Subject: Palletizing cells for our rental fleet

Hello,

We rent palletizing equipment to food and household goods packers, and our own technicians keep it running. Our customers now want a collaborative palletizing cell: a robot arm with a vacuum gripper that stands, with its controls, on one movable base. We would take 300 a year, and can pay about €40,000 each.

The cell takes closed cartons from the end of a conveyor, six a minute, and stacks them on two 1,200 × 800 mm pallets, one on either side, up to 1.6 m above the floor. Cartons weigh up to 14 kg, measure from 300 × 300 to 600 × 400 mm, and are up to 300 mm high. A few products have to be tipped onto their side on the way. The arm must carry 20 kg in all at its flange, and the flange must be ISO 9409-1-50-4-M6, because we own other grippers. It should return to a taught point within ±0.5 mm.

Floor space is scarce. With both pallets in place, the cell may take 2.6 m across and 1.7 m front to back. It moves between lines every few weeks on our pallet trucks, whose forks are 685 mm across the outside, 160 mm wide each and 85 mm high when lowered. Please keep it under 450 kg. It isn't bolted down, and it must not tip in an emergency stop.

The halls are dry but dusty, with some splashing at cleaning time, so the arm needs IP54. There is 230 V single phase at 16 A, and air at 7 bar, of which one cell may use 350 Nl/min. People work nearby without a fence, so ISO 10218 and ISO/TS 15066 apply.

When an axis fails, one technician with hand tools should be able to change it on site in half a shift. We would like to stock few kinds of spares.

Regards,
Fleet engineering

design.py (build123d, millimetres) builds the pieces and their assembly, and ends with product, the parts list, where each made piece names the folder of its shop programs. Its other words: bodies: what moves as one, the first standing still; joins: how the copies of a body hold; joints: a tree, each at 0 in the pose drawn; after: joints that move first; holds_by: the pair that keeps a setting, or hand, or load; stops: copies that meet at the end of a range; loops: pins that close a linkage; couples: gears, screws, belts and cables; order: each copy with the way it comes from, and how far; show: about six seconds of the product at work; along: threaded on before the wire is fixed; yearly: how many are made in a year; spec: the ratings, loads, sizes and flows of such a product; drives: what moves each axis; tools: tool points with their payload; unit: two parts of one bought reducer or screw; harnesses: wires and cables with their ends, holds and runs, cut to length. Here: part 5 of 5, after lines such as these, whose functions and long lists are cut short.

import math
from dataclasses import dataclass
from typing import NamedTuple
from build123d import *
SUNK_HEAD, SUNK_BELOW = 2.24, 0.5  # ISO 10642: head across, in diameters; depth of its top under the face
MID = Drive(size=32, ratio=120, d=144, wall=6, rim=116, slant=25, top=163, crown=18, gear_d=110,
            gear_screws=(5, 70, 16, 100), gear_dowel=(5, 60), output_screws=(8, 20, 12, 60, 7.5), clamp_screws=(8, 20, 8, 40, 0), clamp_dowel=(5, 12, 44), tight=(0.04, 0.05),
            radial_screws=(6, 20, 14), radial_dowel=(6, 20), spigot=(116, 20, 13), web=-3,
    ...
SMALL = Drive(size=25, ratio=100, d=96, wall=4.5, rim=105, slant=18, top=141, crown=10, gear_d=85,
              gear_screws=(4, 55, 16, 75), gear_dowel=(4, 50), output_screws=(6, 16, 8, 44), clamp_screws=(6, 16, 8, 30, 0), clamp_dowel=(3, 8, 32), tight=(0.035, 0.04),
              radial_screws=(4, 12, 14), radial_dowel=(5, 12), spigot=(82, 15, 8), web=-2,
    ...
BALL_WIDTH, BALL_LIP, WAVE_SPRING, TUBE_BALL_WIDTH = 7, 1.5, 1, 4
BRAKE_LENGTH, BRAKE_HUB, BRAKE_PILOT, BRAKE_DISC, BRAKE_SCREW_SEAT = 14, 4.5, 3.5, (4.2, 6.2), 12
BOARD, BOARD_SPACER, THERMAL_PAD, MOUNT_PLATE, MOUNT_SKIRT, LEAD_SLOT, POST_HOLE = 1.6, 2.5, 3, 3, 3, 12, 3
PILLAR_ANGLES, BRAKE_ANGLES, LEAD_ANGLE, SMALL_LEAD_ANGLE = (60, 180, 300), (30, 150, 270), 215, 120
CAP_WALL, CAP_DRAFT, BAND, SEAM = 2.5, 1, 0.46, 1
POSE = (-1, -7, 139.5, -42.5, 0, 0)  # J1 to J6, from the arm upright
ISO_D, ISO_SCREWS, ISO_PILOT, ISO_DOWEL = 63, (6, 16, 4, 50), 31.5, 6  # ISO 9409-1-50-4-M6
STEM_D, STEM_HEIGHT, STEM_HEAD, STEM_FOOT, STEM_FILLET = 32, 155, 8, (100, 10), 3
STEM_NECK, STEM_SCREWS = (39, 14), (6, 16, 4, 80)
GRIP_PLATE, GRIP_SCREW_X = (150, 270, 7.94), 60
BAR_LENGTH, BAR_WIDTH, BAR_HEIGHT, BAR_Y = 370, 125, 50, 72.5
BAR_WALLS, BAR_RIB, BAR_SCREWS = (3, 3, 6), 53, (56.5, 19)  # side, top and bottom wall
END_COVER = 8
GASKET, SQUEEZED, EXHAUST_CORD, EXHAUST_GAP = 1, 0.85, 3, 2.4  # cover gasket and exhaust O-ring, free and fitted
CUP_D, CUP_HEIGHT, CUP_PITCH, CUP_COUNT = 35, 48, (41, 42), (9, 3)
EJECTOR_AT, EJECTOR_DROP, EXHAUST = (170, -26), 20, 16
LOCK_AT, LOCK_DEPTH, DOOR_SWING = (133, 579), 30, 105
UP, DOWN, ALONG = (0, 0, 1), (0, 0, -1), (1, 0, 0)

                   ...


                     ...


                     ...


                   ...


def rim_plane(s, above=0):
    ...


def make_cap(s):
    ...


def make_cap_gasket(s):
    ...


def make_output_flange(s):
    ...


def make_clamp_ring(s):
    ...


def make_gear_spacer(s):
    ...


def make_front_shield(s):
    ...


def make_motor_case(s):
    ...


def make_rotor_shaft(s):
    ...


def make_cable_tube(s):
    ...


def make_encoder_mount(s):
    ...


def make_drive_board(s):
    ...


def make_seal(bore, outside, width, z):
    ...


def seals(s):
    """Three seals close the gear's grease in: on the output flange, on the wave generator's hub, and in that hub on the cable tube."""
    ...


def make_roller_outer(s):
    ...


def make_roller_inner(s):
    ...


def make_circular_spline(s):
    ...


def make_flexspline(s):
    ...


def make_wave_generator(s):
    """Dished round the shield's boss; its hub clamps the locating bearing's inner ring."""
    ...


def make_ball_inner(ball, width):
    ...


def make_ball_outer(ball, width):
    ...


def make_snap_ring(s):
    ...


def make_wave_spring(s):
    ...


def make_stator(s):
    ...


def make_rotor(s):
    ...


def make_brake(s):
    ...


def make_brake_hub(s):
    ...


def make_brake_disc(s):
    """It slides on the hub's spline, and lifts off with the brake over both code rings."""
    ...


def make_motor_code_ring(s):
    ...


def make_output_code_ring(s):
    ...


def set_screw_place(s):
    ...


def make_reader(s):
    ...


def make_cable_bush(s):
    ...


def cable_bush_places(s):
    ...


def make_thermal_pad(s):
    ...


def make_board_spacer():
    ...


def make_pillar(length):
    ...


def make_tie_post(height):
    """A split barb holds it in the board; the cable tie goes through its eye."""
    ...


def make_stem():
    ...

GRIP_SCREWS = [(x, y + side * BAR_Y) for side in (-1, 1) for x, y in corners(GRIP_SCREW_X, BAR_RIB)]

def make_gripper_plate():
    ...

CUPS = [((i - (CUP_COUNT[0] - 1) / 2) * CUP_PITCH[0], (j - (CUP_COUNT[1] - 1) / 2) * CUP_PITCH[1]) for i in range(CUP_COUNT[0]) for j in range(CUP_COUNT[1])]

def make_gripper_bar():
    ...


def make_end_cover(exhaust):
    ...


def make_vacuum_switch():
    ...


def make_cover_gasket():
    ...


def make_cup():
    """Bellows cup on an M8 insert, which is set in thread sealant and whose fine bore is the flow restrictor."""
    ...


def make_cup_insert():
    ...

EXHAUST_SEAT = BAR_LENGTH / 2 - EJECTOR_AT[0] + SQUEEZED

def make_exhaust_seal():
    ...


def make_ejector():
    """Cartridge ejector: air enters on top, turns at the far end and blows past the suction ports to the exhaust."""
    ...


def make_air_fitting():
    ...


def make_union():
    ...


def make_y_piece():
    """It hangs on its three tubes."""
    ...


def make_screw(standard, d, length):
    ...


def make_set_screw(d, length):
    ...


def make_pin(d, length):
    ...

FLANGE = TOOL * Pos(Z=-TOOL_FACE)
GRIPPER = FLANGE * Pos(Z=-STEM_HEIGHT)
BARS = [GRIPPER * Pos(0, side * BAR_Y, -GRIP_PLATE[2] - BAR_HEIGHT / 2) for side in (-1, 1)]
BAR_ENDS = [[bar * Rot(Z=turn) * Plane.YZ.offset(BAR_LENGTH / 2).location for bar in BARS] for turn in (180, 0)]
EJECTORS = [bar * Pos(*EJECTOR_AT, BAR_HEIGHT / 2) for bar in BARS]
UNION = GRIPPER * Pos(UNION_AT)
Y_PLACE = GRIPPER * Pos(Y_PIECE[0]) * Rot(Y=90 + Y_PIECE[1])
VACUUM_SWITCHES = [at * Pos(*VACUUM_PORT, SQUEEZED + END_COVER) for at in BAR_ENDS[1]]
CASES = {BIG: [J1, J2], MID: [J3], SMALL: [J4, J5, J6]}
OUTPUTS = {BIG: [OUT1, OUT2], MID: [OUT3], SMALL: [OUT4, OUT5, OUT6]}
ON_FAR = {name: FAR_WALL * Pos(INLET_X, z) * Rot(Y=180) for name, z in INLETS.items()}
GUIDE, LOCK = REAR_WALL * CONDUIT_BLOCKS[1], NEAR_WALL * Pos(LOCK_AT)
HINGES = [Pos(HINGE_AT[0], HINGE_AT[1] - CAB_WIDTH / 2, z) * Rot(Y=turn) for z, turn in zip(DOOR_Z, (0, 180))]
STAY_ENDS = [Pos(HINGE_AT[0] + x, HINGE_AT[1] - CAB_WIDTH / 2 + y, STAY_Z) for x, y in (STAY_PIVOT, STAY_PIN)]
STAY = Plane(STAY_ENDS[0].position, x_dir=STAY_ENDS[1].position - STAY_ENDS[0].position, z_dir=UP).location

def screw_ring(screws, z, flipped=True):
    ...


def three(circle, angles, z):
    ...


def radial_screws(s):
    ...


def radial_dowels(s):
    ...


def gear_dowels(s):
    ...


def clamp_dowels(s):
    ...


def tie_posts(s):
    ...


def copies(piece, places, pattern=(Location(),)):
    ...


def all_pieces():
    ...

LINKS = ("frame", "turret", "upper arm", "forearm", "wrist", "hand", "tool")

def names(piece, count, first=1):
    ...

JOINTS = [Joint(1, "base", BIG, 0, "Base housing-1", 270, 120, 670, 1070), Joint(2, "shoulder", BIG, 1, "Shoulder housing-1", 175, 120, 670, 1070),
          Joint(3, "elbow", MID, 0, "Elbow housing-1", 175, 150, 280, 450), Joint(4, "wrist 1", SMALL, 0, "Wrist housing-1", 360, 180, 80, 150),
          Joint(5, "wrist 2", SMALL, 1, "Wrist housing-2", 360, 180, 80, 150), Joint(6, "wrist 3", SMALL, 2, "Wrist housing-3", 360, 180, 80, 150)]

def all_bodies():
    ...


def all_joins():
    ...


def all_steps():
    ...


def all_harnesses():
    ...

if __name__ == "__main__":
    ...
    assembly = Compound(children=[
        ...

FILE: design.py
        *copies(make_reader(MID), CASES[MID]),  # Encoder reader 32
        *copies(make_encoder_mount(MID), CASES[MID]),  # Encoder mount 32
        *copies(make_thermal_pad(MID), CASES[MID]),  # Thermal pad 32
        *copies(make_cap(MID), CASES[MID]),  # Cap 32
        *copies(make_screw("ISO4762", *MID.gear_screws[:2]), CASES[MID], screw_ring(MID.gear_screws, MID.gear_screw_z)),  # Gear screw 32
        *copies(make_pin(*MID.gear_dowel), CASES[MID], gear_dowels(MID)),  # Gear dowel 32
        *copies(make_ball_inner(MID.ball, BALL_WIDTH), CASES[MID], [Pos(Z=z) for z in MID.ball_z]),  # Rotor bearing inner 32
        *copies(make_ball_outer(MID.ball, BALL_WIDTH), CASES[MID], [Pos(Z=z) for z in MID.ball_z]),  # Rotor bearing outer 32
        *copies(make_ball_inner(MID.tube_ball, TUBE_BALL_WIDTH), CASES[MID], [Pos(Z=MID.tube_ball_z)]),  # Tube bearing inner 32
        *copies(make_ball_outer(MID.tube_ball, TUBE_BALL_WIDTH), CASES[MID], [Pos(Z=MID.tube_ball_z)]),  # Tube bearing outer 32
        *copies(make_screw("ISO7380", 3, 16), CASES[MID], three(MID.brake[1], BRAKE_ANGLES, MID.brake_z + BRAKE_SCREW_SEAT)),  # Brake screw 32
        *copies(make_screw("ISO10642", 3, 25), CASES[MID], three(MID.pillars[0], BRAKE_ANGLES, MID.mount_z - SUNK_BELOW)),  # Mount screw 32
        *copies(make_board_spacer(), CASES[MID], three(MID.pillars[0], PILLAR_ANGLES, MID.mount_z)),  # Board spacer 32
        *copies(make_drive_board(MID), CASES[MID], [Pos(Z=MID.board_z)]),  # Drive board 32
        *copies(make_tie_post(MID.posts[2]), CASES[MID], tie_posts(MID)),  # Tie post 32
        *copies(make_pillar(MID.pillars[1]), CASES[MID], three(MID.pillars[0], PILLAR_ANGLES, MID.board_z + BOARD)),  # Cap pillar 32
        *copies(make_cap_gasket(MID), CASES[MID], [rim_plane(MID).location]),  # Cap gasket 32
        *copies(make_screw("ISO4762", 3, 8), CASES[MID], three(MID.pillars[0], PILLAR_ANGLES, MID.boss_z + CAP_WALL)),  # Cap screw 32
        # drives of size 25
        *copies(make_output_flange(SMALL), OUTPUTS[SMALL]),  # Output flange 25
        *copies(make_roller_inner(SMALL), OUTPUTS[SMALL]),  # Output bearing inner 25
        *copies(make_flexspline(SMALL), OUTPUTS[SMALL]),  # Flexspline 25
        *copies(make_clamp_ring(SMALL), OUTPUTS[SMALL]),  # Clamp ring 25
        *copies(make_cable_tube(SMALL), OUTPUTS[SMALL]),  # Cable tube 25
        *copies(make_cable_bush(SMALL), OUTPUTS[SMALL], cable_bush_places(SMALL)),  # Cable bush 25
        *copies(make_screw("ISO4762", *SMALL.output_screws[:2]), OUTPUTS[SMALL], screw_ring(SMALL.output_screws, SMALL.web)),  # Output screw 25
        *copies(make_screw("ISO4762", *SMALL.clamp_screws[:2]), OUTPUTS[SMALL], screw_ring(SMALL.clamp_screws, SMALL.clamp_z, flipped=False)),  # Clamp screw 25
        *copies(make_pin(*SMALL.clamp_dowel[:2]), OUTPUTS[SMALL], clamp_dowels(SMALL)),  # Clamp dowel 25
        *copies(make_screw("ISO10642", *SMALL.radial_screws[:2]), radial_screws(SMALL)),  # Radial screw 25
        *copies(make_pin(*SMALL.radial_dowel), radial_dowels(SMALL)),  # Radial dowel 25
        *copies(make_seal(*seals(SMALL)["Lip seal"]), CASES[SMALL]),  # Lip seal 25
        *copies(make_seal(*seals(SMALL)["Shaft seal"]), CASES[SMALL]),  # Shaft seal 25
        *copies(make_seal(*seals(SMALL)["Tube seal"]), CASES[SMALL]),  # Tube seal 25
        *copies(make_roller_outer(SMALL), CASES[SMALL]),  # Output bearing outer 25
        *copies(make_gear_spacer(SMALL), CASES[SMALL]),  # Gear spacer 25
        *copies(make_circular_spline(SMALL), CASES[SMALL]),  # Circular spline 25
        *copies(make_wave_generator(SMALL), CASES[SMALL]),  # Wave generator 25
        *copies(make_front_shield(SMALL), CASES[SMALL]),  # Front shield 25
        *copies(make_snap_ring(SMALL), CASES[SMALL]),  # Snap ring 25
        *copies(make_motor_case(SMALL), CASES[SMALL]),  # Motor case 25
        *copies(make_stator(SMALL), CASES[SMALL]),  # Stator 25
        *copies(make_rotor(SMALL), CASES[SMALL]),  # Rotor 25
        *copies(make_rotor_shaft(SMALL), CASES[SMALL]),  # Rotor shaft 25
        *copies(make_wave_spring(SMALL), CASES[SMALL]),  # Wave spring 25
        *copies(make_brake(SMALL), CASES[SMALL]),  # Brake 25
        *copies(make_brake_hub(SMALL), CASES[SMALL]),  # Brake hub 25
        *copies(make_brake_disc(SMALL), CASES[SMALL]),  # Brake disc 25
        *copies(make_motor_code_ring(SMALL), CASES[SMALL]),  # Motor code ring 25
        *copies(make_output_code_ring(SMALL), CASES[SMALL]),  # Output code ring 25
        *copies(make_set_screw(3, 3), CASES[SMALL], [set_screw_place(SMALL)]),  # Set screw 25
        *copies(make_reader(SMALL), CASES[SMALL]),  # Encoder reader 25
        *copies(make_encoder_mount(SMALL), CASES[SMALL]),  # Encoder mount 25
        *copies(make_thermal_pad(SMALL), CASES[SMALL]),  # Thermal pad 25
        *copies(make_cap(SMALL), CASES[SMALL]),  # Cap 25
        *copies(make_screw("ISO4762", *SMALL.gear_screws[:2]), CASES[SMALL], screw_ring(SMALL.gear_screws, SMALL.gear_screw_z)),  # Gear screw 25
        *copies(make_pin(*SMALL.gear_dowel), CASES[SMALL], gear_dowels(SMALL)),  # Gear dowel 25
        *copies(make_ball_inner(SMALL.ball, BALL_WIDTH), CASES[SMALL], [Pos(Z=z) for z in SMALL.ball_z]),  # Rotor bearing inner 25
        *copies(make_ball_outer(SMALL.ball, BALL_WIDTH), CASES[SMALL], [Pos(Z=z) for z in SMALL.ball_z]),  # Rotor bearing outer 25
        *copies(make_ball_inner(SMALL.tube_ball, TUBE_BALL_WIDTH), CASES[SMALL], [Pos(Z=SMALL.tube_ball_z)]),  # Tube bearing inner 25
        *copies(make_ball_outer(SMALL.tube_ball, TUBE_BALL_WIDTH), CASES[SMALL], [Pos(Z=SMALL.tube_ball_z)]),  # Tube bearing outer 25
        *copies(make_screw("ISO7380", 3, 16), CASES[SMALL], three(SMALL.brake[1], BRAKE_ANGLES, SMALL.brake_z + BRAKE_SCREW_SEAT)),  # Brake screw 25
        *copies(make_screw("ISO10642", 3, 25), CASES[SMALL], three(SMALL.pillars[0], BRAKE_ANGLES, SMALL.mount_z - SUNK_BELOW)),  # Mount screw 25
        *copies(make_board_spacer(), CASES[SMALL], three(SMALL.pillars[0], PILLAR_ANGLES, SMALL.mount_z)),  # Board spacer 25
        *copies(make_drive_board(SMALL), CASES[SMALL], [Pos(Z=SMALL.board_z)]),  # Drive board 25
        *copies(make_tie_post(SMALL.posts[2]), CASES[SMALL], tie_posts(SMALL)),  # Tie post 25
        *copies(make_pillar(SMALL.pillars[1]), CASES[SMALL], three(SMALL.pillars[0], PILLAR_ANGLES, SMALL.board_z + BOARD)),  # Cap pillar 25
        *copies(make_cap_gasket(SMALL), CASES[SMALL], [rim_plane(SMALL).location]),  # Cap gasket 25
        *copies(make_screw("ISO4762", 3, 8), CASES[SMALL], three(SMALL.pillars[0], PILLAR_ANGLES, SMALL.boss_z + CAP_WALL)),  # Cap screw 25
        # gripper
        FLANGE * Pos(ISO_SCREWS[3] / 2, 0, -7) * make_pin(ISO_DOWEL, 14),  # Tool dowel-1
        *copies(make_screw("ISO4762", *ISO_SCREWS[:2]), [FLANGE], screw_ring(ISO_SCREWS, -STEM_HEAD)),  # Tool screw
        GRIPPER * make_stem(),  # Stem-1
        *copies(make_screw("ISO4762", *STEM_SCREWS[:2]), [GRIPPER], screw_ring(STEM_SCREWS, STEM_FOOT[1], flipped=False)),  # Stem screw
        GRIPPER * make_gripper_plate(),  # Gripper plate-1
        *copies(make_screw("ISO7380", 6, 16), [GRIPPER * Pos(at) for at in GRIP_SCREWS]),  # Bar screw
        *copies(make_gripper_bar(), BARS),  # Gripper bar
        *copies(make_cover_gasket(), BAR_ENDS[0] + BAR_ENDS[1]),  # Cover gasket
        *copies(make_end_cover(exhaust=False), BAR_ENDS[0], [Pos(Z=SQUEEZED)]),  # Front cover
        *copies(make_end_cover(exhaust=True), BAR_ENDS[1], [Pos(Z=SQUEEZED)]),  # Exhaust cover
        *copies(make_screw("ISO7380", 4, 20), BAR_ENDS[0] + BAR_ENDS[1], [Pos(*at, SQUEEZED + END_COVER) for at in corners(*BAR_SCREWS)]),  # Cover screw
        *copies(make_vacuum_switch(), VACUUM_SWITCHES),  # Vacuum switch
        *copies(make_ejector(), EJECTORS),  # Ejector
        *copies(make_exhaust_seal(), EJECTORS, [facing((EXHAUST_SEAT - EXHAUST_GAP / 2, 0, -EJECTOR_DROP), ALONG)]),  # Exhaust seal
        *copies(make_air_fitting(), EJECTORS),  # Air fitting
        UNION * make_union(),  # Elbow union-1
        Y_PLACE * make_y_piece(),  # Y piece-1
        *copies(make_cup_insert(), BARS, [Pos(*at, -BAR_HEIGHT / 2) for at in CUPS]),  # Cup insert
        *copies(make_cup(), BARS, [Pos(*at, -BAR_HEIGHT / 2) for at in CUPS]),  # Suction cup
    ])


def reach(base, shoulder, elbow, turn=0, tilt=0):
    return {"base": base, "shoulder": shoulder, "elbow": elbow, "wrist 1": -shoulder - elbow, "wrist 2": tilt, "wrist 3": turn}


def axis(j):
    return way(j.case, DOWN if j.name == "wrist 1" else UP)


product = {
    "name": "Collaborative palletizing cell, 20 kg",
    "yearly": 300,
    "pieces": all_pieces(),
    "bodies": all_bodies(),
    "joins": all_joins(),
    # The ranges are those of the arm, the base's cut to 270 each way for the air hose; in the cell, the controller's limits keep it off the cabinet
    "joints": [*({"name": j.name, "type": "hinge", "on": LINKS[j.number - 1], "moves": LINKS[j.number], "at": point(j.case, (0, 0, j.drive.roller_z)), "axis": axis(j),
                  "range": [-j.limit - POSE[j.number - 1], j.limit - POSE[j.number - 1]]} for j in JOINTS),
               *({"name": f"{j.name} rotor", "type": "hinge", "on": j.case_link, "moves": f"{j.name} rotor", "at": point(j.case, (0, 0, j.drive.ball_z[0])), "axis": axis(j)} for j in JOINTS),
               {"name": "door", "type": "hinge", "on": "frame", "moves": "door", "at": tuple(HINGES[0].position), "axis": UP, "range": [0, DOOR_SWING], "after": {"lock": 90}, "holds_by": "hand"},
               {"name": "stay", "type": "hinge", "on": "door", "moves": "stay", "at": tuple(STAY.position), "axis": UP},
               {"name": "lock", "type": "hinge", "on": "door", "moves": "lock", "at": tuple(LOCK.position), "axis": (0, 1, 0), "range": [0, 90], "holds_by": ["Lock body-1", "Lock cam-1"]}],
    "stops": [{"joint": "door", "at": 0, "between": ["Door gasket-1", "Door jamb-1"]}, {"joint": "door", "at": DOOR_SWING, "between": ["Stay bar-1", "Stay pin-1"]}],
    "loops": [{"between": ["stay", "frame"], "type": "slot", "at": tuple(STAY_ENDS[1].position), "axis": UP, "along": way(STAY, ALONG)}],
    "couples": [{"follows": f"{j.name} rotor", "drive": j.name, "ratio": j.drive.ratio * (1 if j.rides else -1), "between": j.each("Wave generator", "Flexspline"), "unit": True} for j in JOINTS],
    # Rated: the motor's torque x the ratio x 0.8; at the elbow the gear sets the limit
    "drives": [{"joint": j.name, "by": j.each("Stator", "Rotor"), "rated": j.rated, "peak": j.peak, "speed": j.speed, "brake": True} for j in JOINTS],
    # The 20 kg payload is the gripper, about 6 kg, and a 14 kg carton. Cups down, every drive stays under its rated torque at full reach;
    # with the carton held out sideways and its weight taken at the cups, elbow and wrist 1 are about 6% and 2% over it, at two thirds of their peak or less.
    # The carton's centre lies farther out, which brings wrist 1 to about 100 N m, so the controller limits tipping in reach and time
    "tools": [{"on": "Gripper plate-1", "at": point(GRIPPER, (0, 0, -GRIP_PLATE[2] - BAR_HEIGHT - CUP_HEIGHT)), "payload_kg": 14}],
    # 230 V, 11.5 A:  cord > isolator > C16 breaker > terminals > controller and 24 V supply; earth on its own stud in the rear wall, door and base bonded to a second
    # Three 48 V rails go from the controller through arm cable, foot socket and links to the drive boards:
    #   drive, 45 A (65 A for 3 s): behind the two safety contactors, with the braking chopper on the arm's side of them.
    #     Each step down is fused at its source: 25 A on the shoulder's board for link 3, 15 A on the elbow's for the wrists
    #   brake, 1.25 A fuse: behind the safety relay; it feeds the brake coils and enables the gate drivers
    #   logic, 1 A fuse: always on; each drive board makes 12 V (gates), 5 V (encoder) and 3.3 V from it, and it alone goes on through link 7 to the tool board
    # 24 V, 0.5 A: tool board, switched and current-limited > tool sockets > vacuum switches. The arm lifts only while both report
    # 24 V, 5 A:   rail supply > touchscreen and fan.  24 V, 2 A: controller's inputs and outputs > buttons, lamps, valve, pallet sensors and the line socket (conveyor, scanner)
    # On each drive board, J1, J2: links; J3: motor, from the bridge; J4: brake, from Q7; J5: encoder. Size 45 also has the fused outlet J6: the base feeds on by J2, the shoulder by J6
    # The stop button's two NC contacts start the motors' ramp and a fixed 0.5 s safety timer, which then drops contactors and relay:
    # the bridges go off and all six brakes fall in, whatever the motors feed back. A power cut does the same, on the 48 V supply's buffer.
    # The valve is normally open, so the carton stays held. To free a person, holding both upper buttons restores the brake rail alone and lifts the one brake chosen on the screen
    # Air: 7 bar at the regulator leaves 5.5 bar at the two ejectors, which take 280 Nl/min
    # Vacuum: an empty bar stays at about -28 kPa. An open cup leaks 4.7 to 6 Nl/min at -45 kPa, so a switch reports only with 12 to 16 of its 27 cups sealed: 870 N on both bars, for 280 N at 2 g
    "harnesses": all_harnesses(),
    "order": all_steps(),
    "show": [{"move": reach(0, 22, -10), "seconds": 1}, {"move": reach(0, 12, -30), "seconds": 0.8}, {"move": reach(-100, 20, -38, 90), "seconds": 1.4},
             {"move": reach(-100, 55, -22, 90), "seconds": 1.1}, {"move": reach(-100, 15, -35, 90), "seconds": 0.9}, {"move": reach(-40, 5, -25, -180, 20), "seconds": 1.6},
             {"move": reach(0, 0, -10, -360), "seconds": 1.2}, {"move": reach(0, 0, 0), "seconds": 2}],
    "spec": {"grams": 370000, "volts": 230, "watts": 2600, "mates": [["Tool flange-1", "PCD 50"]],
             "loads": [*({"on": bar, "newtons": 140} for bar in names("Gripper bar", 2)), {"on": "Door-1", "newtons": 400, "at": tuple(LOCK.position)}],  # a carton at 2 g; a hand on the door
             "flows": [{"of": "air", "bar": 7, "in": point(ON_FAR["air"], (42, 0, 28)), "out": point(EJECTORS[0], (25, 0, -EJECTOR_DROP))},
                       *({"of": "air", "bar": 0, "in": point(bar, (0, 0, 3 - BAR_HEIGHT / 2 - CUP_HEIGHT)), "out": point(ejector, (25, 0, -EJECTOR_DROP))} for bar, ejector in zip(BARS, EJECTORS))]},
}
